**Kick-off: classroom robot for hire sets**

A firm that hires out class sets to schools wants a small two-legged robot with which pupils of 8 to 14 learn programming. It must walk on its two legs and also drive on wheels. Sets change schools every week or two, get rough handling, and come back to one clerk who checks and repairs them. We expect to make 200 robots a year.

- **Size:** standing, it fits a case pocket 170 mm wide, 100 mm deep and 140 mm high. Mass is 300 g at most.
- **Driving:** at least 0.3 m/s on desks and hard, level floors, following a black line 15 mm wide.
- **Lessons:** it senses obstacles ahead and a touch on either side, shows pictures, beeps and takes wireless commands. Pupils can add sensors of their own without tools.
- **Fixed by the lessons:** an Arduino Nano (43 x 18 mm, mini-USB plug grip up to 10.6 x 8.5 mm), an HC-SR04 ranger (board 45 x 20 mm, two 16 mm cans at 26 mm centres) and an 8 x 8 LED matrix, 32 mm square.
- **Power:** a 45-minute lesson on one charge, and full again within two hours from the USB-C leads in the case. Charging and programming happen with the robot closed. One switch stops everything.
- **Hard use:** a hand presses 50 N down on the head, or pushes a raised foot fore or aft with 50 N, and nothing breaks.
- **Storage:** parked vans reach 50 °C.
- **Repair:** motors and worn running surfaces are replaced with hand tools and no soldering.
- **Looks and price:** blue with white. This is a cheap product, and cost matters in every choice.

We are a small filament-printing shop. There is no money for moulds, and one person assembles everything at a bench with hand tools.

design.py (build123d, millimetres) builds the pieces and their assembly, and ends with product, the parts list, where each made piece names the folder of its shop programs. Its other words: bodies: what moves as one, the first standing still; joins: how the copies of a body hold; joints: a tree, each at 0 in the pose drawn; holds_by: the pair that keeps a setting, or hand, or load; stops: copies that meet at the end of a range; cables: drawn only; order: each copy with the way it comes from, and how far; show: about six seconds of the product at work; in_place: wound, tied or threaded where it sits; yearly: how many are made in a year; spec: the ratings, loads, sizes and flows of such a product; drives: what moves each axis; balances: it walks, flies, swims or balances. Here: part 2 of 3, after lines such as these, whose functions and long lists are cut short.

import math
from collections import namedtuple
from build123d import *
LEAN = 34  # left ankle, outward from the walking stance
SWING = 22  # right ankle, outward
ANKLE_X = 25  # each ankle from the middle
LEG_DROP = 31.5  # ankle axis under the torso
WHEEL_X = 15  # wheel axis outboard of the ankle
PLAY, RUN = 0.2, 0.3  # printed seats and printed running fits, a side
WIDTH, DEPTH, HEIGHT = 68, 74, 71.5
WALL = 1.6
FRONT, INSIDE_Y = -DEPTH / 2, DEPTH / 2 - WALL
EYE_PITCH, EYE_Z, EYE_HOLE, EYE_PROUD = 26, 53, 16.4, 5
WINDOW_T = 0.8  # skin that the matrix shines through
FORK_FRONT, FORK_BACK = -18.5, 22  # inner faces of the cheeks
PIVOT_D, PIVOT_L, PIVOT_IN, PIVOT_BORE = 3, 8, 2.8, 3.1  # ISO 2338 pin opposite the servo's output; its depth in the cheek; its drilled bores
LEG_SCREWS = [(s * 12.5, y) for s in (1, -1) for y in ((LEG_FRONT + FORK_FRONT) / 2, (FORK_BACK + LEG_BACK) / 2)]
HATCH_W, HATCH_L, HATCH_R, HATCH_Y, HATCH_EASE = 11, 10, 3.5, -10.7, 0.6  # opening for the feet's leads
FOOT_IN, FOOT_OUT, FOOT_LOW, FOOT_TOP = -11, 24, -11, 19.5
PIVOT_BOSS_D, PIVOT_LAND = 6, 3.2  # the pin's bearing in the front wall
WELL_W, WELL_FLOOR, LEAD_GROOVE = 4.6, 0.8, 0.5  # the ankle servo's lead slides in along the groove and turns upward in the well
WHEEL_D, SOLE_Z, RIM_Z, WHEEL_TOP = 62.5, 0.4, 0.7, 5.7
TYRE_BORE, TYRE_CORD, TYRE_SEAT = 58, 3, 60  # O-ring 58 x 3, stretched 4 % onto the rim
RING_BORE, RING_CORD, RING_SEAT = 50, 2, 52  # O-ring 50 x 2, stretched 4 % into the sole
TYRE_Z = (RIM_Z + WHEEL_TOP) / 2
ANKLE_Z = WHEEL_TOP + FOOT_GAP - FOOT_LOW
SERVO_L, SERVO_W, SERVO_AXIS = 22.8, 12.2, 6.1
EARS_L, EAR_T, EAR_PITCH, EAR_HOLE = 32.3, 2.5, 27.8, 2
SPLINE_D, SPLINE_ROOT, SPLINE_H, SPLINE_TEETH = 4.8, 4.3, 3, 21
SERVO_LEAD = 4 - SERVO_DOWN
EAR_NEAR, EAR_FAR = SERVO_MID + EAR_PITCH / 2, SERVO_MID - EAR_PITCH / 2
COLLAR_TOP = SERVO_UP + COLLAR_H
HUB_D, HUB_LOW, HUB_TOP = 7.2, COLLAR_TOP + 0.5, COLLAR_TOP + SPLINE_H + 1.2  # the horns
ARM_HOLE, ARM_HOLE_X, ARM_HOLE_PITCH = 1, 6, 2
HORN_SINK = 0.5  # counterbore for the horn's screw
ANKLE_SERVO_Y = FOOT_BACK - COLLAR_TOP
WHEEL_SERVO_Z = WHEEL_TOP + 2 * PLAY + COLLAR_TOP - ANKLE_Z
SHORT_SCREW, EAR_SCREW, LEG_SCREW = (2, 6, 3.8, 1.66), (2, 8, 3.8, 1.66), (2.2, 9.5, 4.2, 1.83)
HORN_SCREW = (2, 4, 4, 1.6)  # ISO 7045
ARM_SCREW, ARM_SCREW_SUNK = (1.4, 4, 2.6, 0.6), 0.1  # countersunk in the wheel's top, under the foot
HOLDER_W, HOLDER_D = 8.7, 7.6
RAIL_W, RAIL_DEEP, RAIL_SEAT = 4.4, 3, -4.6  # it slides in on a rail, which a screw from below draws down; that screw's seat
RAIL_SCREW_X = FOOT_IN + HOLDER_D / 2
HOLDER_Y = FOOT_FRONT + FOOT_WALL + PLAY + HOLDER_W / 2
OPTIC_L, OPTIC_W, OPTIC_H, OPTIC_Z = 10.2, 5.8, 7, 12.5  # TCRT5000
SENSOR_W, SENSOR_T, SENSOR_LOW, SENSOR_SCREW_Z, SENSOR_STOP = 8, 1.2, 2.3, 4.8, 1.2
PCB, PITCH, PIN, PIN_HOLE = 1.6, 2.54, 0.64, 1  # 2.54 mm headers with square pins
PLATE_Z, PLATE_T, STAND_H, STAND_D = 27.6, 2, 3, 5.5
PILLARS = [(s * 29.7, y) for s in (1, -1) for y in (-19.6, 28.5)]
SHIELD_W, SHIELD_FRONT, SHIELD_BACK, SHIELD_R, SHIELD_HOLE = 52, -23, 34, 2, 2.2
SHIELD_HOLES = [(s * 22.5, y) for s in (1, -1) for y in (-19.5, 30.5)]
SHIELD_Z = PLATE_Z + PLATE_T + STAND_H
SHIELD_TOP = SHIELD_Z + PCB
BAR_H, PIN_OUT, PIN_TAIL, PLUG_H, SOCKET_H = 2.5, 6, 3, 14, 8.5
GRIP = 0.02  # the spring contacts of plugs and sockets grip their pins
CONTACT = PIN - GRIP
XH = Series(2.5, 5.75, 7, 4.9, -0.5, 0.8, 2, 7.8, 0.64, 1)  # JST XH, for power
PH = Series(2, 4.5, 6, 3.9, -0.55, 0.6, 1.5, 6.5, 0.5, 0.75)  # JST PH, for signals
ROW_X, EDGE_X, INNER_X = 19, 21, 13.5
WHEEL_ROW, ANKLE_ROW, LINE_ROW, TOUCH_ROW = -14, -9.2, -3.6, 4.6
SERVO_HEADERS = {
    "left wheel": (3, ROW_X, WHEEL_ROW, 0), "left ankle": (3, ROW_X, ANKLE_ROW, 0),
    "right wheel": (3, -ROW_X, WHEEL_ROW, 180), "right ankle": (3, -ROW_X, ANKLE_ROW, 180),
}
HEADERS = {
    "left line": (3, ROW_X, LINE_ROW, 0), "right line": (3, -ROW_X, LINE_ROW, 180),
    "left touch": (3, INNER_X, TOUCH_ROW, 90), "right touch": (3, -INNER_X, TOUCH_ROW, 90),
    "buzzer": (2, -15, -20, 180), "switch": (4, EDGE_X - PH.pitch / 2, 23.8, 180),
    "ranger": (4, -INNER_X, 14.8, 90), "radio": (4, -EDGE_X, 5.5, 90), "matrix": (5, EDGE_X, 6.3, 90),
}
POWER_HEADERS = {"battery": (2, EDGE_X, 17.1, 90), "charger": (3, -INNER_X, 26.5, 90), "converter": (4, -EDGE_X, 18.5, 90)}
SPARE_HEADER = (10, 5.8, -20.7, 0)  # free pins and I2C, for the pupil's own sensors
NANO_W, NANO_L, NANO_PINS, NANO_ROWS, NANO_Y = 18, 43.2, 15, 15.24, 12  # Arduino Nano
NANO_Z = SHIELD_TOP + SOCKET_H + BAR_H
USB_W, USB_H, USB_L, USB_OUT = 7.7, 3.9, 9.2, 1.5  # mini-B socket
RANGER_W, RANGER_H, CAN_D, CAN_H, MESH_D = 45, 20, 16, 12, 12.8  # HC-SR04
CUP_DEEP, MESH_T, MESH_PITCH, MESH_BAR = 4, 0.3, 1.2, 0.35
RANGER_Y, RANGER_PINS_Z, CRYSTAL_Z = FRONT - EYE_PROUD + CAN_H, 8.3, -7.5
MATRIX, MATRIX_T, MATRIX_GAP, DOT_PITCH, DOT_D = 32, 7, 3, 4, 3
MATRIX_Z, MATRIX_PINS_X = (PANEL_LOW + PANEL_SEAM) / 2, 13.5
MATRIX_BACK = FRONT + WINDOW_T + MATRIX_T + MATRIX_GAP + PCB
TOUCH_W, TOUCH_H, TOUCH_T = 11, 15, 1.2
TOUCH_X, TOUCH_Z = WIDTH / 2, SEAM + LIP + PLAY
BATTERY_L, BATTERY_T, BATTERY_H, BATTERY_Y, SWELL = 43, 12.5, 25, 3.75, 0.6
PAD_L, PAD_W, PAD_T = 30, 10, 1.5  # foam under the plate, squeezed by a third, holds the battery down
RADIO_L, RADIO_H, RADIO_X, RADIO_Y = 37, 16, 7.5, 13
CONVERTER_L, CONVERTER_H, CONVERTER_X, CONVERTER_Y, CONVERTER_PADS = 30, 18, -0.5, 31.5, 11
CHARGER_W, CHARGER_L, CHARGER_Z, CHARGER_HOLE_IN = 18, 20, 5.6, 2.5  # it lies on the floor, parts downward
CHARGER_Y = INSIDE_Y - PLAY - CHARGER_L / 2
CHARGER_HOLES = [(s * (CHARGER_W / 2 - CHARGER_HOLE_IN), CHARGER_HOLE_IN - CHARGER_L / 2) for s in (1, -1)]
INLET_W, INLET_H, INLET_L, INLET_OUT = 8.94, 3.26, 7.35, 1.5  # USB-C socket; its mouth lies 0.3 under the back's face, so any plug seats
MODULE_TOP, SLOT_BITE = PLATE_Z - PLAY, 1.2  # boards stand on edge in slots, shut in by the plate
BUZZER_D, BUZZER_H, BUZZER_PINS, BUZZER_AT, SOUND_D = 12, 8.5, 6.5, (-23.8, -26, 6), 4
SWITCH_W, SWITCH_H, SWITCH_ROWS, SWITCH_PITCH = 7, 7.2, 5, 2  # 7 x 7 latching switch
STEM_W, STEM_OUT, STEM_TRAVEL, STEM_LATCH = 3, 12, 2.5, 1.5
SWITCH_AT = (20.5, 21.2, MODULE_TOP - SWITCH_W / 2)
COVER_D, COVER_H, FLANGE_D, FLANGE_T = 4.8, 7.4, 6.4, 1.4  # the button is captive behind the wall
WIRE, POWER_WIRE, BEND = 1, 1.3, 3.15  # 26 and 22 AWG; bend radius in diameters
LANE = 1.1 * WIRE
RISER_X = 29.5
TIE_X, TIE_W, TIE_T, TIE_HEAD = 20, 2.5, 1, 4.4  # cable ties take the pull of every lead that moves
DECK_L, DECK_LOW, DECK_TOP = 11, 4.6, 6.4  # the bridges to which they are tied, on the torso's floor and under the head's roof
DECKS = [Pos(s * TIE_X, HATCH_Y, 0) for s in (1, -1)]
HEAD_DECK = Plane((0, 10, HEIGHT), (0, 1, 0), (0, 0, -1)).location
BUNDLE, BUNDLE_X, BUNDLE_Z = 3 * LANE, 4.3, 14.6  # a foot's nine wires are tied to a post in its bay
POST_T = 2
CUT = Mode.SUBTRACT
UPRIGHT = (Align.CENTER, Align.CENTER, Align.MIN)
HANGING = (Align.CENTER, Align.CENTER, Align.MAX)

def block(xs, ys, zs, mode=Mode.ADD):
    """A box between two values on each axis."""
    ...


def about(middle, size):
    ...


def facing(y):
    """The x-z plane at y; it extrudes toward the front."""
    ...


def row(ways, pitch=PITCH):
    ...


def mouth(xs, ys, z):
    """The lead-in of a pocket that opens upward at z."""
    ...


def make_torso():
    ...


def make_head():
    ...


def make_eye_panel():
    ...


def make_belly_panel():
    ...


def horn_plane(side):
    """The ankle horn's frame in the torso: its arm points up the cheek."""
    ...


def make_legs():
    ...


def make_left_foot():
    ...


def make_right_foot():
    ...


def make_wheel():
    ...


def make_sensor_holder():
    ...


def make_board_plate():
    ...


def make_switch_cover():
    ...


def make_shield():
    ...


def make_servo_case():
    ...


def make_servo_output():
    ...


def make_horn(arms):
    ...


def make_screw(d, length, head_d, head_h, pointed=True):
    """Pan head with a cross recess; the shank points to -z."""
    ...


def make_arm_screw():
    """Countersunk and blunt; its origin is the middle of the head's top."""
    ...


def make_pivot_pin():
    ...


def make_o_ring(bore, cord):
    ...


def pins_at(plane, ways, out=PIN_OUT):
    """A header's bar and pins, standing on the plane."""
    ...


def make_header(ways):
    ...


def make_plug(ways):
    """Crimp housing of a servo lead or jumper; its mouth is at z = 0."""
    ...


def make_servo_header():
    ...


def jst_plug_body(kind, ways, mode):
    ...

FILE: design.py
def make_jst_header(kind, ways):
    length = (ways - 1) * kind.pitch + kind.end
    with BuildPart() as header:
        block(about(0, length), about(kind.offset, kind.width), (0, kind.height))
        mouth(about(0, length - 2 * kind.wall - PLAY), about(kind.offset, kind.width - 2 * kind.wall - PLAY), kind.height)
        jst_plug_body(kind, ways, CUT)
        with Locations((0, 0, -PIN_TAIL)), row(ways, kind.pitch):
            Box(kind.pin, kind.pin, PIN_TAIL + kind.height - 1, align=UPRIGHT)
    return header.part


def make_jst_plug(kind, ways):
    with BuildPart() as plug:
        jst_plug_body(kind, ways, Mode.ADD)
        with row(ways, kind.pitch):
            Box(kind.pin - GRIP, kind.pin - GRIP, kind.height - 0.5, align=UPRIGHT, mode=CUT)
        with Locations((0, 0, kind.floor + kind.plug)), row(ways, kind.pitch):
            Box(0.75 * kind.pitch, 0.85 * kind.pitch, 2, align=HANGING, mode=CUT)
    return plug.part


def make_socket_strip():
    with BuildPart() as strip:
        Box(NANO_PINS * PITCH, PITCH, SOCKET_H, align=UPRIGHT)
        with row(NANO_PINS):
            Box(PIN, PIN / 2, PIN_TAIL, align=HANGING)
        with Locations((0, 0, SOCKET_H)), row(NANO_PINS):
            Box(CONTACT, CONTACT, PIN_OUT + 0.5, align=HANGING, mode=CUT)
    return strip.part


def make_controller():
    with BuildPart() as nano:
        Box(NANO_W, NANO_L, PCB, align=UPRIGHT)
        for s in (1, -1):
            pins_at(Plane((s * NANO_ROWS / 2, 0, 0), (0, 1, 0), (0, 0, -1)), NANO_PINS)
        with Locations(Location((0, 3, PCB), (0, 0, 45))):
            Box(7, 7, 1.2, align=UPRIGHT)  # microcontroller
        with Locations((0, -6, PCB)):
            Box(6, 3.5, 1.8, align=UPRIGHT)  # reset button
        with Locations((0, 9, 0), (0, -12, 0)):
            Box(4, 8, 1.6, align=HANGING)  # serial bridge, regulator
    return nano.part


def make_usb_socket():
    mouth = NANO_L / 2 + USB_OUT
    with BuildPart() as socket:
        block(about(0, USB_W), (mouth - USB_L, mouth), (PCB, PCB + USB_H))
        block(about(0, USB_W - 0.8), (mouth - 6, mouth), (PCB + 0.4, PCB + USB_H - 0.4), CUT)
        block(about(0, 5), (mouth - 6, mouth - 1), about(PCB + USB_H / 2, 1))
    return socket.part


def make_ranger_board():
    """Its front face is at z = 0 and looks along +z."""
    with BuildPart() as board:
        Box(RANGER_W, RANGER_H, PCB, align=HANGING)
        with BuildSketch():
            with Locations((0, CRYSTAL_Z)):
                SlotOverall(10, 4)  # crystal
        extrude(amount=3.5)
        with Locations((0, -2, -PCB)), row(3, 13):
            Box(4, 9, 1.5, align=HANGING)
        with Locations((0, RANGER_PINS_Z, 0)), row(4):
            Hole(PIN_HOLE / 2, PCB)
    return board.part


def make_ranger_can():
    with BuildPart() as can:
        Cylinder(CAN_D / 2, CAN_H, align=UPRIGHT)
        fillet(can.edges().sort_by(Axis.Z)[-1], 0.8)
        with Locations((0, 0, CAN_H)):
            Hole(MESH_D / 2, CUP_DEEP)
        with Locations((0, 0, CAN_H - CUP_DEEP)):
            Cone(1, 2.5, 2.5, align=UPRIGHT)  # the transducer's cone
    return can.part


def make_ranger_mesh():
    top, count = CAN_H - 0.3, int(MESH_D / MESH_PITCH)
    cells = [p for p in GridLocations(MESH_PITCH, MESH_PITCH, count, count).local_locations if p.position.length < MESH_D / 2 - 1]
    with BuildPart() as mesh:
        with Locations((0, 0, CAN_H - CUP_DEEP)):
            Cylinder(MESH_D / 2, CUP_DEEP - 0.3, align=UPRIGHT)
            Cylinder(2.5, 1, align=UPRIGHT, mode=CUT)
        with Locations((0, 0, top - MESH_T)):
            Cylinder(MESH_D / 2 - 0.4, CUP_DEEP - 1.2, align=HANGING, mode=CUT)
        with BuildSketch(Plane.XY.offset(top)):
            with Locations(*cells):
                Rectangle(MESH_PITCH - MESH_BAR, MESH_PITCH - MESH_BAR)
        extrude(amount=-MESH_T, mode=CUT)
    return mesh.part


def make_matrix_block():
    """Its face is at z = 0 and looks along +z."""
    with BuildPart() as dots:
        Box(MATRIX, MATRIX, MATRIX_T, align=HANGING)
        with GridLocations(DOT_PITCH, DOT_PITCH, 8, 8):
            Hole(DOT_D / 2, 0.3)
    return dots.part


def make_matrix_board():
    with BuildPart() as board:
        with Locations((0, 0, -MATRIX_T - MATRIX_GAP)):
            Box(MATRIX, MATRIX, PCB, align=HANGING)
            Box(15.4, 7.5, 2.3, align=UPRIGHT)  # MAX7219
            with GridLocations(0, 24, 1, 2):
                Box(8 * PITCH, PITCH, MATRIX_GAP, align=UPRIGHT)
        pins_at(Plane((MATRIX_PINS_X, 0, -MATRIX_T - MATRIX_GAP - PCB), (0, 1, 0), (0, 0, -1)), 5)
    return board.part


def make_touch_sensor():
    """Its pad lies on x = 0, against the head's wall."""
    with BuildPart() as touch:
        block((-TOUCH_T, 0), about(0, TOUCH_W), (0, TOUCH_H))
        block((-TOUCH_T - 1.1, -TOUCH_T), about(0, 2.9), about(6, 1.6))  # TTP223
    return touch.part


def make_line_sensor():
    back = FOOT_IN + HOLDER_D
    with BuildPart() as sensor:
        block((back, back + SENSOR_T), about(0, SENSOR_W), (SENSOR_LOW, FOOT_TOP))
        block((back - OPTIC_H + 1.5, back), about(0, OPTIC_W), about(OPTIC_Z, OPTIC_L))
        with Locations(Plane((back, 0, OPTIC_Z), (0, 0, 1), (-1, 0, 0))):
            Box(0.8, OPTIC_W, OPTIC_H, align=UPRIGHT)  # baffle between emitter and receiver
            with row(2, 4.4):
                Cylinder(1.45, OPTIC_H - 0.2, align=UPRIGHT)
        with Locations(Plane((back + SENSOR_T, 0, SENSOR_SCREW_Z), z_dir=(1, 0, 0))):
            Hole(SHIELD_HOLE / 2, SENSOR_T)
    return sensor.part


def make_radio():
    """It stands on edge: the board's front is at y = 0, its top at z = 0, its pins point to -x."""
    with BuildPart() as radio:
        block(about(0, RADIO_L), (0, PCB), (-RADIO_H, 0))
        block(about(3, 27), (PCB, PCB + 0.8), about(-RADIO_H / 2, 13))  # the radio's own board
        with Locations((-3, PCB + 0.8, -RADIO_H / 2)), row(2, 9):
            Box(6, 2, 7)
        pins_at(Plane((BAR_H - RADIO_L / 2, PCB + PITCH / 2, -RADIO_H / 2), (0, 0, 1), (-1, 0, 0)), 4)
    return radio.part


def make_converter():
    """It stands on edge like the radio, its parts toward -y."""
    with BuildPart() as converter:
        block(about(0, CONVERTER_L), (0, PCB), (-CONVERTER_H, 0))
        block(about(4, 7), (-4, 0), about(-6, 7))  # choke
        block(about(-4, 5), (-1.5, 0), about(-6, 4))  # switcher
        with Locations((0, -0.8, -14)), row(4, 3.5):
            Box(1.6, 1.6, 3.2)
    return converter.part


def make_charger():
    """Its parts hang under z = 0; the socket looks along +y."""
    with BuildPart() as charger:
        Box(CHARGER_W, CHARGER_L, PCB, align=UPRIGHT)
        with Locations(*[(x, y, PCB) for x, y in CHARGER_HOLES]):
            Hole(SHIELD_HOLE / 2)
        block(about(0, 5), about(-5, 5), (-3, 0))  # choke
        block(about(0, 4), about(0.5, 4), (-0.9, 0))  # charge controller
    return charger.part


def make_charge_socket():
    at_mouth = facing(CHARGER_L / 2 + INLET_OUT)
    with BuildPart() as socket:
        with BuildSketch(at_mouth):
            with Locations((0, -INLET_H / 2)):
                SlotOverall(INLET_W, INLET_H)
        extrude(amount=INLET_L)
        with BuildSketch(at_mouth):
            with Locations((0, -INLET_H / 2)):
                SlotOverall(8.34, 2.56)
                Rectangle(6.69, 0.7, mode=CUT)  # tongue
        extrude(amount=6.2, mode=CUT)
    return socket.part


def make_battery():
    with BuildPart() as pack:
        Box(BATTERY_L, BATTERY_T, BATTERY_H, align=UPRIGHT)
        fillet(pack.edges(), 1.5)
    return pack.part


def make_battery_pad():
    with BuildPart() as pad:
        Box(PAD_L, PAD_W, PAD_T, align=HANGING)
    return pad.part


def make_buzzer():
    """Its sound hole looks down at z = 0."""
    with BuildPart() as buzzer:
        Cylinder(BUZZER_D / 2, BUZZER_H, align=UPRIGHT)
        chamfer(buzzer.edges().sort_by(Axis.Z)[0], 0.4)
        Cylinder(1, 2, align=UPRIGHT, mode=CUT)
        with Locations((0, 0, BUZZER_H)), row(2, BUZZER_PINS):
            Cylinder(0.3, PIN_TAIL, align=UPRIGHT)
    return buzzer.part


def make_cable_tie():
    """Drawn closed round its bridge and the leads."""
    low, high = DECK_LOW, DECK_TOP + WIRE + 0.1
    with BuildPart() as tie:
        with BuildSketch(Plane.YZ):
            with Locations((0, (low + high) / 2)):
                RectangleRounded(DECK_L + 2 * TIE_T, high - low + 2 * TIE_T, TIE_T)
                Rectangle(DECK_L, high - low, mode=CUT)
        extrude(amount=TIE_W / 2, both=True)
        block(about(0, TIE_HEAD), about(0, TIE_HEAD), (high, high + TIE_HEAD - TIE_T))
    return tie.part


def make_foot_tie():
    """Drawn closed round its post and the bundle, which runs along z."""
    with BuildPart() as tie:
        with BuildSketch():
            with Locations((0, -POST_T / 2)):
                RectangleRounded(BUNDLE + 2 * TIE_T, BUNDLE + POST_T + 2 * TIE_T, TIE_T)
                Rectangle(BUNDLE, BUNDLE + POST_T, mode=CUT)
        extrude(amount=TIE_W / 2, both=True)
        block((BUNDLE / 2, BUNDLE / 2 + TIE_HEAD - TIE_T), about(-POST_T / 2, TIE_HEAD), about(0, TIE_HEAD))
    return tie.part


def make_switch_body():
    with BuildPart() as body:
        Box(SWITCH_W, SWITCH_W, SWITCH_H, align=UPRIGHT)
        with Locations((0, 0, SWITCH_H)):
            Box(STEM_W + 0.2, STEM_W + 0.2, 1, align=HANGING, mode=CUT)
        with Locations((0, 0, SWITCH_H - 0.7)):  # room for the stem's foot
            Box(STEM_W + 1.2, STEM_W + 1.2, STEM_TRAVEL + 1.1, align=HANGING, mode=CUT)
        with GridLocations(SWITCH_PITCH, SWITCH_ROWS, 3, 2):
            Box(0.6, 0.3, 3.5, align=HANGING)
    return body.part


def make_switch_stem():
    with BuildPart() as stem:
        with Locations((0, 0, SWITCH_H - 1.75)):
            Box(STEM_W + 1, STEM_W + 1, 1, align=UPRIGHT)
            Box(STEM_W, STEM_W, STEM_OUT - SWITCH_H + 1.75, align=UPRIGHT)
        chamfer(stem.faces().sort_by(Axis.Z)[-1].edges(), 0.3)
    return stem.part


# ---------------------------------------------------------------- places

LEFT, RIGHT = 1, -1
SIDES = (LEFT, RIGHT)
NAME = {LEFT: "left", RIGHT: "right"}
TORSO = Pos(-WHEEL_X, 0, ANKLE_Z) * Rot(0, LEAN, 0) * Pos(-ANKLE_X, 0, LEG_DROP)
FOOT = {LEFT: Pos(-WHEEL_X, 0, ANKLE_Z), RIGHT: TORSO * Pos(-ANKLE_X, 0, -LEG_DROP) * Rot(0, SWING, 0)}
WHEEL = {s: FOOT[s] * Pos(s * WHEEL_X, 0, -ANKLE_Z) * Rot(0, 0, 90) for s in SIDES}
ANKLE_SERVO = {s: FOOT[s] * Plane((0, ANKLE_SERVO_Y, 0), (0, 0, -1), (0, 1, 0)).location for s in SIDES}
WHEEL_SERVO = {s: FOOT[s] * Plane((s * WHEEL_X, 0, WHEEL_SERVO_Z), (0, -1, 0), (0, 0, -1)).location for s in SIDES}
ANKLE_HORN = {s: TORSO * horn_plane(s).location for s in SIDES}
HOLDER = {s: FOOT[s] * Pos(0, HOLDER_Y, 0) * Rot(0, 0, 90 - 90 * s) for s in SIDES}
RANGER = TORSO * Pos(0, RANGER_Y, EYE_Z) * Rot(90, 0, 0)
DISPLAY = TORSO * Pos(0, FRONT + WINDOW_T, MATRIX_Z) * Rot(90, 0, 0)
NANO = TORSO * Pos(0, NANO_Y, NANO_Z)
CHARGER = TORSO * Pos(0, CHARGER_Y, CHARGER_Z)
RANGER_HEADER = RANGER * Pos(0, RANGER_PINS_Z, -PCB) * Rot(0, 180, 0)
RADIO = TORSO * Pos(RADIO_X, RADIO_Y, MODULE_TOP)
SWITCH = TORSO * Pos(SWITCH_AT) * Rot(-90, 0, 0)


def on_shield(connector, z=0):
    _, x, y, turn = connector
    return TORSO * Pos(x, y, SHIELD_TOP + z) * Rot(0, 0, turn)


def headers_of(ways):
    return [h for h in HEADERS.values() if h[0] == ways]


def spot(place, *at):
    return list((place * Pos(*at)).position)


def way(place, *along):
    return list(Vector(spot(place, *along)) - place.position)


if __name__ == "__main__":
    servo_case, servo_output, single_horn, double_horn = make_servo_case(), make_servo_output(), make_horn(1), make_horn(2)
    wheel, tyre, sole_ring = make_wheel(), make_o_ring(TYRE_SEAT, TYRE_CORD), make_o_ring(RING_SEAT, RING_CORD)
    holder, line_sensor, touch_sensor = make_sensor_holder(), make_line_sensor(), make_touch_sensor()
    short_screw, ear_screw, leg_screw = make_screw(*SHORT_SCREW), make_screw(*EAR_SCREW), make_screw(*LEG_SCREW)
    horn_screw = make_screw(*HORN_SCREW, pointed=False)
    can, mesh, socket_strip, tie = make_ranger_can(), make_ranger_mesh(), make_socket_strip(), make_cable_tie()
    arm_screw, pivot_pin, foot_tie = make_arm_screw(), make_pivot_pin(), make_foot_tie()
    servo_header, servo_plug = make_servo_header(), make_plug(3)
    header, plug = {n: make_jst_header(PH, n) for n in (2, 3, 4, 5)}, {n: make_jst_plug(PH, n) for n in (2, 3, 4, 5)}
    assembly = Compound(children=[
        TORSO * make_torso(),  # Torso-1
        TORSO * make_head(),  # Head-1
        TORSO * make_legs(),  # Legs-1
        TORSO * make_eye_panel(),  # Eye panel-1
        TORSO * make_belly_panel(),  # Belly panel-1
        TORSO * Pos(0, 0, PLATE_Z) * make_board_plate(),  # Board plate-1
        FOOT[LEFT] * make_left_foot(),  # Left foot-1
        FOOT[RIGHT] * make_right_foot(),  # Right foot-1
        *[WHEEL[s] * wheel for s in SIDES],  # Wheel
        *[HOLDER[s] * holder for s in SIDES],  # Sensor holder
        SWITCH * Pos(0, 0, STEM_OUT - STEM_LATCH) * make_switch_cover(),  # Switch cover-1
        TORSO * Pos(0, 0, SHIELD_Z) * make_shield(),  # Shield-1
        *[WHEEL[s] * Pos(0, 0, TYRE_Z) * tyre for s in SIDES],  # Tyre
        *[WHEEL[s] * Pos(0, 0, RING_CORD / 2) * sole_ring for s in SIDES],  # Sole ring
        *[ANKLE_SERVO[s] * servo_case for s in SIDES],  # Ankle servo
        *[ANKLE_HORN[s] * servo_output for s in SIDES],  # Ankle output
        *[ANKLE_HORN[s] * single_horn for s in SIDES],  # Ankle horn
        *[WHEEL_SERVO[s] * servo_case for s in SIDES],  # Wheel servo
        *[WHEEL_SERVO[s] * servo_output for s in SIDES],  # Wheel output
        *[WHEEL_SERVO[s] * double_horn for s in SIDES],  # Wheel horn
        *[horns[s] * Pos(0, 0, HUB_TOP - HORN_SINK) * horn_screw for horns in (ANKLE_HORN, WHEEL_SERVO) for s in SIDES],  # Horn screw
        *[WHEEL[s] * Pos(x, 0, WHEEL_TOP - ARM_SCREW_SUNK) * arm_screw for s in SIDES for x in (ARM_HOLE_X, -ARM_HOLE_X)],  # Arm screw
        *[FOOT[s] * Pos(0, FORK_FRONT - PIVOT_IN, 0) * Rot(-90, 0, 0) * pivot_pin for s in SIDES],  # Pivot pin
        *[ANKLE_SERVO[s] * Pos(x, 0, EAR_T) * ear_screw for s in SIDES for x in (EAR_NEAR, EAR_FAR)],  # Ear screw
        *[WHEEL_SERVO[s] * Pos(x, 0, 0) * Rot(180, 0, 0) * ear_screw for s in SIDES for x in (EAR_NEAR, EAR_FAR)],  # Ear screw
        *[TORSO * Pos(x, y, WALL) * leg_screw for x, y in LEG_SCREWS],  # Leg screw
        *[HOLDER[s] * Pos(FOOT_IN + HOLDER_D + SENSOR_T, 0, SENSOR_SCREW_Z) * Rot(0, 90, 0) * short_screw for s in SIDES],  # Short screw
        *[HOLDER[s] * Pos(RAIL_SCREW_X, 0, RAIL_SEAT) * Rot(180, 0, 0) * short_screw for s in SIDES],  # Short screw
        *[TORSO * Pos(x, y, PLATE_Z + PLATE_T) * short_screw for x, y in PILLARS],  # Short screw
        *[TORSO * Pos(x, y, SHIELD_TOP) * short_screw for x, y in SHIELD_HOLES],  # Short screw
        *[CHARGER * Pos(x, y, PCB) * short_screw for x, y in CHARGER_HOLES],  # Short screw
        *[HOLDER[s] * line_sensor for s in SIDES],  # Line sensor
        *[TORSO * Rot(0, 0, 90 - 90 * s) * Pos(TOUCH_X, 0, TOUCH_Z) * touch_sensor for s in SIDES],  # Touch sensor
        RANGER * make_ranger_board(),  # Ranger board-1
        *[RANGER * Pos(s * EYE_PITCH / 2, 0, 0) * can for s in SIDES],  # Ranger can
        *[RANGER * Pos(s * EYE_PITCH / 2, 0, 0) * mesh for s in SIDES],  # Ranger mesh
        DISPLAY * make_matrix_block(),  # LED matrix-1
        DISPLAY * make_matrix_board(),  # Matrix board-1
        NANO * make_controller(),  # Controller-1
        NANO * make_usb_socket(),  # USB socket-1
        RADIO * make_radio(),  # Radio-1
        TORSO * Pos(CONVERTER_X, CONVERTER_Y, MODULE_TOP) * make_converter(),  # Converter-1
        CHARGER * make_charger(),  # Charger-1
        CHARGER * make_charge_socket(),  # Charge socket-1
        TORSO * Pos(0, BATTERY_Y, WALL) * make_battery(),  # Battery-1
        TORSO * Pos(0, BATTERY_Y, PLATE_Z) * make_battery_pad(),  # Battery pad-1
        TORSO * Pos(BUZZER_AT) * make_buzzer(),  # Buzzer-1
        *[TORSO * deck * tie for deck in (*DECKS, HEAD_DECK)],  # Cable tie
        *[FOOT[s] * Pos(s * BUNDLE_X, HATCH_Y, BUNDLE_Z) * Rot(0, 90 - 90 * s, 0) * foot_tie for s in SIDES],  # Foot tie
        SWITCH * make_switch_body(),  # Switch body-1
        SWITCH * Pos(0, 0, -STEM_LATCH) * make_switch_stem(),  # Switch stem-1
        *[on_shield((NANO_PINS, s * NANO_ROWS / 2, NANO_Y, 90)) * socket_strip for s in SIDES],  # Socket strip
        *[on_shield(h) * header[2] for h in headers_of(2)],  # Header 2 way
        *[on_shield(h) * header[3] for h in headers_of(3)],  # Header 3 way
        *[on_shield(h) * header[4] for h in headers_of(4)],  # Header 4 way
        *[on_shield(h) * header[5] for h in headers_of(5)],  # Header 5 way
        *[on_shield(h) * plug[2] for h in headers_of(2)],  # Plug 2 way
        *[on_shield(h) * plug[3] for h in headers_of(3)],  # Plug 3 way
        *[on_shield(h) * plug[4] for h in headers_of(4)],  # Plug 4 way
        *[on_shield(h) * plug[5] for h in headers_of(5)],  # Plug 5 way
        *[on_shield(h) * servo_header for h in SERVO_HEADERS.values()],  # Servo header
        *[on_shield(h, BAR_H) * servo_plug for h in SERVO_HEADERS.values()],  # Servo plug
        on_shield(SPARE_HEADER) * make_header(SPARE_HEADER[0]),  # Spare header-1
        RANGER_HEADER * make_jst_header(XH, 4),  # Ranger header-1
        RANGER_HEADER * make_jst_plug(XH, 4),  # Ranger plug-1
        RADIO * Plane((-RADIO_L / 2, PCB + PITCH / 2, -RADIO_H / 2), (0, 0, 1), (-1, 0, 0)).location * make_plug(4),  # Radio plug-1
        TORSO * Plane((MATRIX_PINS_X, MATRIX_BACK + BAR_H, MATRIX_Z), (0, 0, 1), (0, 1, 0)).location * make_plug(5),  # Matrix plug-1
        on_shield(POWER_HEADERS["battery"]) * make_jst_header(XH, 2),  # Battery header-1
        on_shield(POWER_HEADERS["battery"]) * make_jst_plug(XH, 2),  # Battery plug-1
        on_shield(POWER_HEADERS["charger"]) * make_jst_header(XH, 3),  # Charger header-1
        on_shield(POWER_HEADERS["charger"]) * make_jst_plug(XH, 3),  # Charger plug-1
        on_shield(POWER_HEADERS["converter"]) * make_jst_header(XH, 4),  # Converter header-1
        on_shield(POWER_HEADERS["converter"]) * make_jst_plug(XH, 4),  # Converter plug-1
    ])

# ---------------------------------------------------------------- product

BLUE, WHITE, BLACK = "#0aaeea plastic", "white plastic", "black plastic"
ANKLE_UNIT = "hobby servo micro 9 g, 180 deg, 4.8 to 6 V, 0.18 N m, 0.8 A stalled"
WHEEL_UNIT = "hobby servo micro 9 g, turns on and on, 4.8 to 6 V, 0.14 N m, 0.7 A stalled"
RANGER_UNIT = "ultrasonic ranger HC-SR04 with bare solder holes, 5 V 15 mA"
MATRIX_UNIT = "red LED matrix module 8 x 8 with MAX7219, 5 V 0.3 A"
NANO_UNIT = "Arduino Nano controller module with mini-USB, 7 to 12 V in"
CHARGER_UNIT = "USB-C step-up charger module for 2S lithium, 18 x 20, 5 V 1 A in, 8.4 V 0.4 A out, CC/CV with cut-off"
SWITCH_UNIT = "PCB latching push switch 7 x 7, self-locking, changeover contacts"
SPLINE_THREAD = [{"male": False, "d": HORN_SCREW[0], "pitch": 0.4, "from": [0, 0, COLLAR_TOP + SPLINE_H], "to": [0, 0, COLLAR_TOP + SPLINE_H - HORN_SCREW[1]]}]


def printed(name, finish):
    return {name: {"folder": name.lower().replace(" ", "_"), "material": "PETG", "finish": finish}}


def bought(name, material, finish, grams, **more):
    return {"bought": name, "material": material, "finish": finish, "grams": grams, **more}


def copies(name, *numbers):
    return [f"{name}-{n}" for n in numbers]


pieces = {
    **printed("Torso", BLUE), **printed("Head", BLUE), **printed("Legs", BLUE), **printed("Board plate", BLUE),
    **printed("Eye panel", WHITE), **printed("Belly panel", WHITE), **printed("Switch cover", WHITE),
    **printed("Left foot", WHITE), **printed("Right foot", WHITE), **printed("Wheel", WHITE), **printed("Sensor holder", BLACK),
    "Shield": {"folder": "shield", "material": "FR4", "finish": "#14509e plastic"},  # the blue is solder mask
    "Tyre": {"bought": f"ORING {TYRE_BORE}x{TYRE_CORD}", "material": "rubber NBR", "finish": "black rubber"},
    "Sole ring": {"bought": f"ORING {RING_BORE}x{RING_CORD}", "material": "rubber NBR", "finish": "black rubber"},
    "Ankle servo": bought(ANKLE_UNIT, "abs", BLACK, 8.3),
    "Ankle output": bought(ANKLE_UNIT, "brass", "brass", 0.7, threads=SPLINE_THREAD),
    "Wheel servo": bought(WHEEL_UNIT, "abs", BLACK, 8.3),
    "Wheel output": bought(WHEEL_UNIT, "brass", "brass", 0.7, threads=SPLINE_THREAD),
    "Ankle horn": bought("single-arm horn for a 21-tooth 4.8 mm spline", "pa6", BLACK, 0.25),
    "Wheel horn": bought("double-arm horn for a 21-tooth 4.8 mm spline", "pa6", BLACK, 0.35),
    "Horn screw": {"bought": "ISO7045 M{}x{}".format(*HORN_SCREW)},
    "Arm screw": bought("thread-forming screw for plastics KB {} x {}, countersunk, blunt".format(*ARM_SCREW), "steel", "zinc steel", 0.05,
                        threads=[{"male": True, "d": ARM_SCREW[0], "pitch": -0.45, "from": [0, 0, -ARM_SCREW[3]], "to": [0, 0, -ARM_SCREW[1]]}]),
    "Pivot pin": {"bought": f"ISO2338 {PIVOT_D}x{PIVOT_L}"},
    "Ear screw": {"bought": "TAPPING {}x{}".format(*EAR_SCREW)},
    "Leg screw": {"bought": "TAPPING {}x{}".format(*LEG_SCREW)},
    "Short screw": {"bought": "TAPPING {}x{}".format(*SHORT_SCREW)},
    "Line sensor": bought("reflective line sensor TCRT5000 on a board 8 x 17, 5 V 20 mA", "FR4", BLACK, 0.9),
    "Touch sensor": bought("capacitive touch sensor TTP223 on a board 11 x 15, 5 V", "FR4", "#c0281e paint", 0.5),
    "Ranger board": bought(RANGER_UNIT, "FR4", "#14509e paint", 4.3),
    "Ranger can": bought(RANGER_UNIT, "aluminium", "aluminium", 1.9),
    "Ranger mesh": bought(RANGER_UNIT, "pa6", BLACK, 0.2),
    "LED matrix": bought(MATRIX_UNIT, "epoxy", "#d8301e plastic", 7),
    "Matrix board": bought(MATRIX_UNIT, "FR4", "#14509e paint", 5),
    "Controller": bought(NANO_UNIT, "FR4", "#14509e paint", 5.4),
    "USB socket": bought(NANO_UNIT, "steel", "nickel", 0.6),
    "Radio": bought("Bluetooth serial module HC-06, 5 V 40 mA", "FR4", "#1e7a46 paint", 3.4),
    "Converter": bought("step-down converter module with TPS5430, 30 x 18, 5.5 to 28 V in, 5 V 3 A out, 4 A peak", "FR4", "#1e7a46 paint", 4),
    "Charger": bought(CHARGER_UNIT, "FR4", "#1e7a46 paint", 1.8),
    "Charge socket": bought(CHARGER_UNIT, "steel", "nickel", 0.6),
    "Battery": bought("lithium polymer battery 2S 7.4 V 500 mAh, 5 A, with balancer and thermistor cut-off on its own protection board",
                      "foil pouch, lithium polymer", "silver foil", 26),
    "Battery pad": bought("self-adhesive foam pad 30 x 10 x 1.5", "foam", "black rubber", 0.05),
    "Buzzer": bought("passive piezo buzzer 12 mm, 5 V", "pbt", BLACK, 1),
    "Switch body": bought(SWITCH_UNIT, "pa66", BLACK, 0.62),
    "Switch stem": bought(SWITCH_UNIT, "pom", WHITE, 0.08),
    "Cable tie": bought("cable tie 2.5 x 100, cut short", "pa66", BLACK, 0.15),
    "Foot tie": bought("cable tie 2.5 x 100, cut shorter", "pa66", BLACK, 0.1),
    "Socket strip": bought("socket strip, 15 ways at 2.54 mm, 8.5 mm high, 3 A", "pbt, brass contacts", BLACK, 0.64),
    **{f"Header {n} way": bought(f"JST PH header B{n}B-PH-K, keyed, 2 A", "pa66, brass pins", WHITE, 0.06 * n) for n in (2, 3, 4, 5)},
    **{f"Plug {n} way": bought(f"JST PH plug PHR-{n}, keyed, 2 A", "pa66, bronze contacts", WHITE, 0.05 * n) for n in (2, 3, 4, 5)},
    "Servo header": bought("shrouded pin header, 3 ways at 2.54 mm, keyed for JR plugs, 3 A", "pbt, brass pins", BLACK, 0.4),
    "Servo plug": bought("JR crimp plug 1x3, 2.54 mm pitch, keyed, 3 A", "pa66, brass contacts", BLACK, 0.36),
    "Spare header": bought(f"pin strip, {SPARE_HEADER[0]} ways at 2.54 mm, straight, 3 A", "pbt, brass pins", "#e0b81e plastic", 0.6),
    "Radio plug": bought("crimp plug 1x4, 2.54 mm pitch, 3 A", "pa66, brass contacts", BLACK, 0.48),
    "Matrix plug": bought("crimp plug 1x5, 2.54 mm pitch, 3 A", "pa66, brass contacts", BLACK, 0.6),
    "Ranger header": bought("JST XH header B4B-XH-A, keyed", "pa66, brass pins", WHITE, 0.45),
    "Ranger plug": bought("JST XH plug XHP-4, keyed", "pa66, bronze contacts", WHITE, 0.4),
    "Charger header": bought("JST XH header B3B-XH-A, keyed, 3 A", "pa66, brass pins", WHITE, 0.35),
    "Charger plug": bought("JST XH plug XHP-3, keyed, 3 A", "pa66, bronze contacts", WHITE, 0.25),
    "Battery header": bought("JST XH header B2B-XH-A, keyed, 3 A", "pa66, brass pins", WHITE, 0.25),
    "Battery plug": bought("JST XH plug XHP-2, keyed, 3 A", "pa66, bronze contacts", WHITE, 0.2),
    "Converter header": bought("JST XH header B4B-XH-A, keyed, 3 A", "pa66, brass pins", WHITE, 0.45),
    "Converter plug": bought("JST XH plug XHP-4, keyed, 3 A", "pa66, bronze contacts", WHITE, 0.4),
}

# Copies of the left side are number 1, those of the right side number 2.
COPY = {LEFT: 1, RIGHT: 2}
PLUG_OF = {name: f"{h[0]} way-{headers_of(h[0]).index(h) + 1}" for name, h in HEADERS.items()}
# Each lead's plug and its header on the shield
PLUGGED = [*[(f"Plug {c}", f"Header {c}") for c in PLUG_OF.values()], *[(f"Servo plug-{n}", f"Servo header-{n}") for n in (1, 2, 3, 4)],
           *[(f"{name.capitalize()} plug-1", f"{name.capitalize()} header-1") for name in POWER_HEADERS]]
SOLDERED = [*copies("Socket strip", 1, 2), "Spare header-1", *[header for _, header in PLUGGED]]
UP, DOWN, BEHIND, AHEAD = way(TORSO, 0, 0, 1), way(TORSO, 0, 0, -1), [0, 1, 0], [0, -1, 0]


def foot_body(s):
    n = COPY[s]
    return [f"{NAME[s].capitalize()} foot-1", f"Ankle servo-{n}", f"Wheel servo-{n}", f"Sensor holder-{n}", f"Line sensor-{n}", f"Pivot pin-{n}",
            f"Foot tie-{n}", *copies("Ear screw", 2 * n - 1, 2 * n, 2 * n + 3, 2 * n + 4), *copies("Short screw", n, n + 2)]


def wheel_body(s):
    n = COPY[s]
    return [f"Wheel-{n}", f"Tyre-{n}", f"Sole ring-{n}", f"Wheel horn-{n}", f"Wheel output-{n}", f"Horn screw-{n + 2}", *copies("Arm screw", 2 * n - 1, 2 * n)]


def torso_body():
    ones = ["Torso", "Head", "Legs", "Eye panel", "Belly panel", "Board plate", "Shield", "Ranger board", "LED matrix", "Matrix board",
            "Controller", "USB socket", "Radio", "Converter", "Charger", "Charge socket", "Battery", "Battery pad", "Buzzer", "Switch body",
            "Ranger header", "Ranger plug", "Radio plug", "Matrix plug"]
    pairs = ["Ankle output", "Ankle horn", "Horn screw", "Touch sensor", "Ranger can", "Ranger mesh"]
    return [*[f"{name}-1" for name in ones], *[c for name in pairs for c in copies(name, 1, 2)], *copies("Cable tie", 1, 2, 3),
            *copies("Leg screw", 1, 2, 3, 4), *copies("Short screw", *range(5, 15)), *SOLDERED, *[plug for plug, _ in PLUGGED]]


def put(what, coming, travel):
    return {"put": what if isinstance(what, list) else [what], "from": coming, "travel": travel}


def foot_steps(s):
    n, up = COPY[s], way(FOOT[s], 0, 0, 1)
    return [
        {"put": [f"{NAME[s].capitalize()} foot-1"]},
        put([f"Ankle servo-{n}", f"Ankle output-{n}"], BEHIND, 35),
        put(copies("Ear screw", 2 * n - 1, 2 * n), BEHIND, 20),
        put([f"Wheel servo-{n}", f"Wheel output-{n}"], up, 40),
        put(copies("Ear screw", 2 * n + 3, 2 * n + 4), up, 30),
    ]

def limb_steps(s):
    """The foot goes between the cheeks. Its pin comes in by the sensor's window and is pushed forward into the cheek; the holder shuts it in."""
    n, up, below = COPY[s], way(FOOT[s], 0, 0, 1), way(FOOT[s], 0, 0, -1)
    outward, inward = way(FOOT[s], s, 0, 0), way(FOOT[s], -s, 0, 0)
    return [
        {"group": f"{NAME[s]} foot", "steps": foot_steps(s)},
        put(f"@{NAME[s]} foot", DOWN, 40),
        put(f"Ankle horn-{n}", BEHIND, 10),
        put(f"Horn screw-{n}", BEHIND, 10),
        {"put": [f"Pivot pin-{n}"], "path": [[0, PIVOT_IN + RUN + PIVOT_LAND + PLAY / 2, 0], way(FOOT[s], 0, 0, PIVOT_D / 2 + RUN), way(FOOT[s], -20 * s, 0, 0)]},
        {"group": f"{NAME[s]} line sensor", "steps": [{"put": [f"Sensor holder-{n}"]}, put(f"Line sensor-{n}", outward, 20), put(f"Short screw-{n}", outward, 20)]},
        put(f"@{NAME[s]} line sensor", inward, 20),
        put(f"Short screw-{n + 2}", below, 20),
        {"put": [f"Foot tie-{n}"], "in_place": "tied"},
        {"group": f"{NAME[s]} wheel", "steps": [
            {"put": [f"Wheel-{n}"]}, put(f"Wheel horn-{n}", below, 10), put(copies("Arm screw", 2 * n - 1, 2 * n), up, 10),
            put(f"Tyre-{n}", below, 10), put(f"Sole ring-{n}", below, 10)]},
        put(f"@{NAME[s]} wheel", below, 15),
        put(f"Horn screw-{n + 2}", below, 10),
    ]


def body_steps():
    """Everything under the head. The feet's leads go up through the hatch before the torso's ties are drawn."""
    return [
        {"put": ["Legs-1"]},
        *limb_steps(RIGHT), *limb_steps(LEFT),
        put("Torso-1", UP, 20),
        put(copies("Leg screw", 1, 2, 3, 4), UP, 55),
        {"put": copies("Cable tie", 1, 2), "in_place": "tied"},
        {"put": ["Charger-1", "Charge socket-1"], "path": [[0, -INLET_OUT - PLAY, 0], list(Vector(UP) * 45)]},
        put(copies("Short screw", 13, 14), UP, 45),
        put("Buzzer-1", UP, 40),
        {"put": ["Switch cover-1"], "path": [[0, -COVER_H, 0], list(Vector(UP) * 30)]},
        put(["Switch body-1", "Switch stem-1"], UP, 30),
        put("Converter-1", UP, 40),
        {"group": "radio", "steps": [{"put": ["Radio-1"]}, put("Radio plug-1", way(TORSO, -1, 0, 0), 10)]},
        put("@radio", UP, 40),
        put("Battery-1", UP, 45),
        {"group": "belly", "steps": [{"put": ["Belly panel-1"]}, put(["LED matrix-1", "Matrix board-1"], BEHIND, 10), put("Matrix plug-1", BEHIND, 10)]},
        put("@belly", UP, 45),
        {"group": "plate", "steps": [{"put": ["Board plate-1"]}, put("Battery pad-1", DOWN, 10)]},
        put("@plate", UP, 20),
        put(copies("Short screw", 5, 6, 7, 8), UP, 25),
        {"group": "shield", "steps": [{"put": ["Shield-1"]}, put(SOLDERED, UP, 10)]},
        put("@shield", UP, 20),
        put(copies("Short screw", 9, 10, 11, 12), UP, 25),
        put(["Controller-1", "USB socket-1"], UP, 15),
        put([plug for plug, _ in PLUGGED], UP, 15),
    ]


SLEEVES = {"brown": "#3a2016", "red": "#9c1c14", "orange": "#d0641c"}


def lead(colours, d, corners, pins=None, at_pins=0):
    """Wires side by side. A corner is (body, its frame, place, step to the next wire); the wires round it at their bend radius.

    Where a module's pins lie in another order than the shield's, the wires keep that order over the first at_pins corners, and then cross.
    """
    wires = []
    for colour in colours:
        lanes = [(pins if n < at_pins else colours).index(colour) - (len(colours) - 1) / 2 for n in range(len(corners))]
        path = [Vector(spot(frame, *(Vector(at) + Vector(step) * lane))) for (_, frame, at, step), lane in zip(corners, lanes)]
        through = [[corners[0][0], path[0], (path[1] - path[0]).normalized()]]
        for corner, before, here, after in zip(corners[1:], path, path[1:], path[2:]):
            coming, going = (here - before).normalized(), (after - here).normalized()
            reach = BEND * d * math.tan(math.radians(coming.get_angle(going)) / 2)
            through += [[corner[0], here - coming * reach, coming], [corner[0], here + going * reach, going]]
        through.append([corners[-1][0], path[-1], (path[-1] - path[-2]).normalized()])
        wires.append({"d": d, "finish": f"{SLEEVES.get(colour, colour)} plastic", "through": [[body, list(at), list(to)] for body, at, to in through]})
    return wires


def route(body, frame, side, *corners):
    """Corners on one body, mirrored for the right side."""
    return [(body, frame, (side * at[0], *at[1:]), (side * step[0], *step[1:])) for at, step in corners]


def in_torso(side, *corners):
    return route("torso", TORSO, side, *corners)


PLUG_TOP, XH_TOP, PH_TOP = SHIELD_TOP + BAR_H + PLUG_H, SHIELD_TOP + XH.floor + XH.plug, SHIELD_TOP + PH.floor + PH.plug
SERVO_WIRES, SENSOR_WIRES = ("brown", "red", "orange"), ("black", "red", "brown")
RANGER_PINS = ("red", "yellow", "green", "black")  # HC-SR04, from the robot's left with its crystal down: VCC, TRIG, ECHO, GND
RADIO_PINS = ("red", "black", "green", "yellow")  # HC-06: VCC, GND, TXD, RXD
TOUCH_PINS = ("black", "green", "red")  # TTP223 board: GND, I/O, VCC; the right board is the left one turned round
FLOOR_RUN = DECK_TOP + WIRE / 2 + 0.05
FOLD = 2 * BEND * WIRE + 0.1  # between the two sides of a U-turn


def over_edge(x, y, top, pitch):
    """Up past the shield's edge and down into a plug whose pins run along y."""
    return [((RISER_X, y, top + 4.5), (0, pitch, 0)), ((x, y, top + 4.5), (0, pitch, 0)), ((x, y, top - 1), (0, pitch, 0))]


# A foot's three leads run as one bundle from its tie to the hatch, 3 mm ahead of the wheel servo's sweep.
# Their slack stands as a loop inside the torso, and pays out through the hatch over the ankle's whole travel.
BUNDLE_TURN, HATCH_X, LOOP_TOP, DECK_LANE = FOOT_TOP + 4, 2.6, 27, 3.8
ANKLE_AT, SAG = {LEFT: LEAN, RIGHT: SWING}, {LEFT: -18.5, RIGHT: -17}


def bundle_way(s, layer):
    """(x, z) in the torso of a lead's corners from its foot's tie to the top of its loop; the layers lie a lane apart."""
    foot = Pos(ANKLE_X, -LEG_DROP) * Rot(0, 0, ANKLE_AT[s])
    middle = [*[(foot * Pos(BUNDLE_X, z)).position for z in (BUNDLE_Z, BUNDLE_TURN)], Vector(HATCH_X, SAG[s]), Vector(HATCH_X, LOOP_TOP)]
    normals = [(b - a).normalized().cross(Vector(0, 0, 1)) for a, b in zip(middle, middle[1:])]
    mitres = [(a + b) / (1 + a.dot(b)) for a, b in zip(normals, normals[1:])] + normals[-1:]
    return [tuple(p + m * layer * LANE)[:2] for p, m in zip(middle[1:], mitres)]


def foot_lead(s, colours, layer, start, y, top, pitch):
    """Through the foot's tie and the hatch, over the loop, through the torso's tie, up the side wall and over into its row on the shield."""
    g, flat, lane = LANE, (0, LANE, 0), HATCH_Y - layer * DECK_LANE
    turn, sag, crown = bundle_way(s, layer)
    down = HATCH_X + LANE + FOLD
    leaving = route(f"{NAME[s]} foot", TORSO, s, ((turn[0], HATCH_Y, turn[1]), flat))
    return lead(colours, WIRE, route(f"{NAME[s]} foot", FOOT[s], s, *start) + leaving + in_torso(
        s, ((sag[0], HATCH_Y, sag[1]), flat), ((crown[0], HATCH_Y, DECK_LOW), flat), ((crown[0], lane, LOOP_TOP - FOLD), flat),
        ((crown[0], lane, LOOP_TOP), flat), ((down, lane, LOOP_TOP), flat), ((down, lane, FLOOR_RUN), flat), ((RISER_X, lane, FLOOR_RUN), flat),
        ((RISER_X, y, top + 5), (g, 0, g)), ((ROW_X, y, top + 5), (-pitch, 0, g)), ((ROW_X, y, top - 1), (-pitch, 0, 0))))


# Behind the head's tie its leads lie folded twice, 110 mm or more to their plugs, so that the head lifts 85 mm and can be turned over beside the torso.
HEAD_RUN, FOLD_BACK, FOLD_FRONT = HEIGHT - FLOOR_RUN, 32, -16


def head_slack(x, y, step):
    """From the head's tie, folded back and forth, and sideways down into a plug of the inner column."""
    lanes, low = (step, 0, 0), HEAD_RUN - 2 * FOLD
    return [((x, FOLD_BACK, HEAD_RUN), lanes), ((x, FOLD_BACK, HEAD_RUN - FOLD), lanes), ((x, FOLD_FRONT, HEAD_RUN - FOLD), lanes), ((x, FOLD_FRONT, low), lanes),
            ((x, y, low), (step, -step, 0)), ((INNER_X, y, low), (0, -step, 0)), ((INNER_X, y, PH_TOP - 1), (0, -math.copysign(PH.pitch, step), 0))]


def side_leads(s):
    g, flat, across = LANE, (0, LANE, 0), (LANE, 0, 0)
    ankle_y, wheel_z, sensor_x = ANKLE_SERVO_Y + SERVO_LEAD, WHEEL_SERVO_Z - SERVO_LEAD, FOOT_IN + HOLDER_D + SENSOR_T
    well_z = FOOT_LOW + WELL_FLOOR + WIRE / 2 + 0.1
    ankle = [((0, ankle_y, -5.5), across), ((0, ankle_y, well_z), across), ((BUNDLE_X, HATCH_Y + g, well_z), across), ((BUNDLE_X, HATCH_Y, 2), flat)]
    wheel = [((WHEEL_X, 0.6 - SERVO_AXIS, wheel_z), across), ((WHEEL_X, HATCH_Y, wheel_z), across), ((WHEEL_X - 1, HATCH_Y, 3.6), flat), ((BUNDLE_X + g, HATCH_Y, 3.6), flat)]
    line = [((sensor_x, HOLDER_Y, 9), (0, 0, g)), ((BUNDLE_X - g, HATCH_Y, 9), (0, g, g))]
    touch_z, touch_x, p = TOUCH_Z + TOUCH_H - 1.5, 3.5 * g, (0, PITCH, 0)
    touch = in_torso(s, ((TOUCH_X - TOUCH_T, 0, touch_z), p), ((RISER_X, 0, touch_z), p), ((RISER_X, 0, HEAD_RUN), p),
                     ((RISER_X - 6, 0, HEAD_RUN), p), ((RISER_X - 13, 0, HEAD_RUN), (0, 0, PITCH)), ((touch_x + 6, 0, HEAD_RUN), flat),
                     ((touch_x, 0, HEAD_RUN), (g, g, 0)), *head_slack(touch_x, TOUCH_ROW, g))
    return [*foot_lead(s, SERVO_WIRES, 0, ankle, ANKLE_ROW, PLUG_TOP, PITCH), *foot_lead(s, SERVO_WIRES, 1, wheel, WHEEL_ROW, PLUG_TOP, PITCH),
            *foot_lead(s, SENSOR_WIRES, -1, line, LINE_ROW, PH_TOP, PH.pitch), *lead(("black", "red", "green"), WIRE, touch, TOUCH_PINS[::s], 4)]


def module_leads():
    g, p, q, r, h, k = LANE, PITCH, XH.pitch, PH.pitch, 1.1 * POWER_WIRE, SWITCH_PITCH
    x, y = [{name: c[i] for name, c in (HEADERS | POWER_HEADERS).items()} for i in (1, 2)]
    eye_z, radio_z, radio_y = EYE_Z + RANGER_PINS_Z, MODULE_TOP - RADIO_H / 2, RADIO_Y + PCB + PITCH / 2
    eye_y, arch, pads, outer = RANGER_Y + PCB + XH.floor + XH.plug, PH_TOP + 4.5, CHARGER_Y - 1.2, RISER_X + 1.9
    bx, by, bz = BUZZER_AT
    sx, sy, sz = SWITCH_AT
    ranger = in_torso(RIGHT, ((0, eye_y - 1, eye_z), (q, 0, 0)), ((0, eye_y + 2, eye_z), (q, 0, 0)), ((0, -7, HEAD_RUN), (0, 0, q)),
                      ((0, 3, HEAD_RUN), (g, 0, 0)), *head_slack(0, y["ranger"], g))
    matrix = in_torso(LEFT, ((MATRIX_PINS_X, MATRIX_BACK + BAR_H + PLUG_H - 1, MATRIX_Z), (0, 0, p)), ((MATRIX_PINS_X, -4, MATRIX_Z), (0, 0, p)),
                      ((RISER_X, -4, MATRIX_Z), (0, 0, g)), ((RISER_X, y["matrix"] - 1, MATRIX_Z), (0, -g, g)), *over_edge(EDGE_X, y["matrix"], PH_TOP, -r))
    radio = in_torso(RIGHT, ((RADIO_L / 2 - RADIO_X + PLUG_H - 1, radio_y, radio_z), (0, 0, p)), ((RISER_X, radio_y, radio_z), (0, 0, p)),
                     ((RISER_X, y["radio"], radio_z), (0, r, g)), ((RISER_X, y["radio"], SHIELD_Z), (h, 0, 0)), *over_edge(EDGE_X, y["radio"], PH_TOP, r))
    buzzer = in_torso(LEFT, ((bx, by, bz + BUZZER_H + PIN_TAIL), (BUZZER_PINS, 0, 0)), ((bx + 1, by + 1, 36), (g, 0, 0)), ((bx + 0.5, y["buzzer"], arch), (g, 0, -g)),
                      ((x["buzzer"], y["buzzer"], arch), (-r, 0, -g)), ((x["buzzer"], y["buzzer"], PH_TOP - 1), (-r, 0, 0)))
    # The switch's middle pin is ground. Its plug leaves way 1 empty, which is the supply in the other four-way headers.
    switch = in_torso(LEFT, ((sx, sy - 3, sz - SWITCH_ROWS / 2), (-k, 0, 0)), ((sx, sy - 3, 16), (-k, 0, -g)), ((RISER_X + 0.8, sy - 3, 16), (g, 0, -g)),
                      ((RISER_X, y["switch"], arch), (g, 0, g)), ((x["switch"] - r / 2, y["switch"], arch), (-r, 0, g)),
                      ((x["switch"] - r / 2, y["switch"], PH_TOP - 1), (-r, 0, 0)))
    battery = in_torso(LEFT, ((BATTERY_L / 2, 7.5, 11), (0, h, 0)), ((RISER_X, 7.5, 11), (0, h, 0)), ((RISER_X, y["battery"], 30), (0, h, 0)),
                       *over_edge(EDGE_X, y["battery"], XH_TOP, q))
    # The charger's plug has a third, empty way, so that it fits no other header.
    charger = in_torso(RIGHT, ((0, pads, CHARGER_Z + PCB), (0, q, 0)), ((0, pads, 11), (0, g, 0)), ((outer, pads, 11), (0, g, 0)), ((outer, pads, XH_TOP + 7), (0, g, 0)),
                       ((INNER_X, y["charger"] - q / 2, XH_TOP + 7), (0, q, 0)), ((INNER_X, y["charger"] - q / 2, XH_TOP - 1), (0, q, 0)))
    feed, rail = [in_torso(RIGHT, ((pad, CONVERTER_Y, 14), (q, 0, 0)), ((pad, run, 14), (q, h, 0)), ((RISER_X, run, 14), (0, h, 0)), *over_edge(EDGE_X, pins, XH_TOP, q))
                  for pad, run, pins in ((CONVERTER_PADS - CONVERTER_X, 23, y["converter"] + q), (-CONVERTER_PADS - CONVERTER_X, 19.5, y["converter"] - q))]
    return [*lead(("black", "green", "yellow", "red"), WIRE, ranger, RANGER_PINS, 2), *lead(("red", "black", "yellow", "green", "blue"), WIRE, matrix),
            *lead(("red", "yellow", "green", "black"), WIRE, radio, RADIO_PINS, 3), *lead(("black", "red"), WIRE, buzzer), *lead(("white", "black", "green"), WIRE, switch),
            *lead(("red", "black"), WIRE, charger), *lead(("red", "black"), POWER_WIRE, battery),
            *lead(("black", "red"), POWER_WIRE, feed), *lead(("red", "black"), POWER_WIRE, rail)]


product = {
    "name": "Educational biped",
    "yearly": 200,
    "pieces": pieces,
    "bodies": {"left wheel": wheel_body(LEFT), "left foot": foot_body(LEFT), "torso": torso_body(), "right foot": foot_body(RIGHT),
               "right wheel": wheel_body(RIGHT), "stem": ["Switch stem-1"], "button": ["Switch cover-1"]},
    "joins": [
        ["Head-1", "Torso-1", "snap"], ["Head-1", "Ranger board-1", "snap"], ["Buzzer-1", "Torso-1", "snap"],
        # A horn's hub is tight in its reamed seat and its arms key it. A wheel is screwed to them besides.
        *[[f"Ankle horn-{n}", "Legs-1", "press"] for n in (1, 2)], *[[f"Wheel horn-{n}", f"Wheel-{n}", "press"] for n in (1, 2)],
        # The rings are stretched into their grooves, and are drawn so
        *[[f"{ring}-{n}", f"Wheel-{n}", "press"] for n in (1, 2) for ring in ("Tyre", "Sole ring")],
        # Low-strength thread locker on the horns' screws, which still come out with a driver
        *[[f"Horn screw-{n + k}", f"{part} output-{n}", "glue"] for n in (1, 2) for k, part in ((0, "Ankle"), (2, "Wheel"))],
        # Double-sided tape on the touch boards, and the pad's own adhesive
        *[[c, "Head-1", "glue"] for c in copies("Touch sensor", 1, 2)], ["Battery pad-1", "Board plate-1", "glue"],
        *[[c, "Torso-1", "tie"] for c in copies("Cable tie", 1, 2)], ["Cable tie-3", "Head-1", "tie"],
        *[[f"Foot tie-{COPY[s]}", f"{NAME[s].capitalize()} foot-1", "tie"] for s in SIDES],
        *[[c, "Shield-1", "solder"] for c in SOLDERED], ["Ranger header-1", "Ranger board-1", "solder"],
        # Plugs and sockets hold by their spring contacts and pull off by hand
        *[["Controller-1", c, "press"] for c in copies("Socket strip", 1, 2)],
        *[[plug, header, "press"] for plug, header in PLUGGED], ["Ranger plug-1", "Ranger header-1", "press"],
        # Radio and matrix keep the bare pins that they are sold with: those ends are plugged once, and shut in under the board plate.
        ["Radio plug-1", "Radio-1", "press"], ["Matrix plug-1", "Matrix board-1", "press"],
    ],
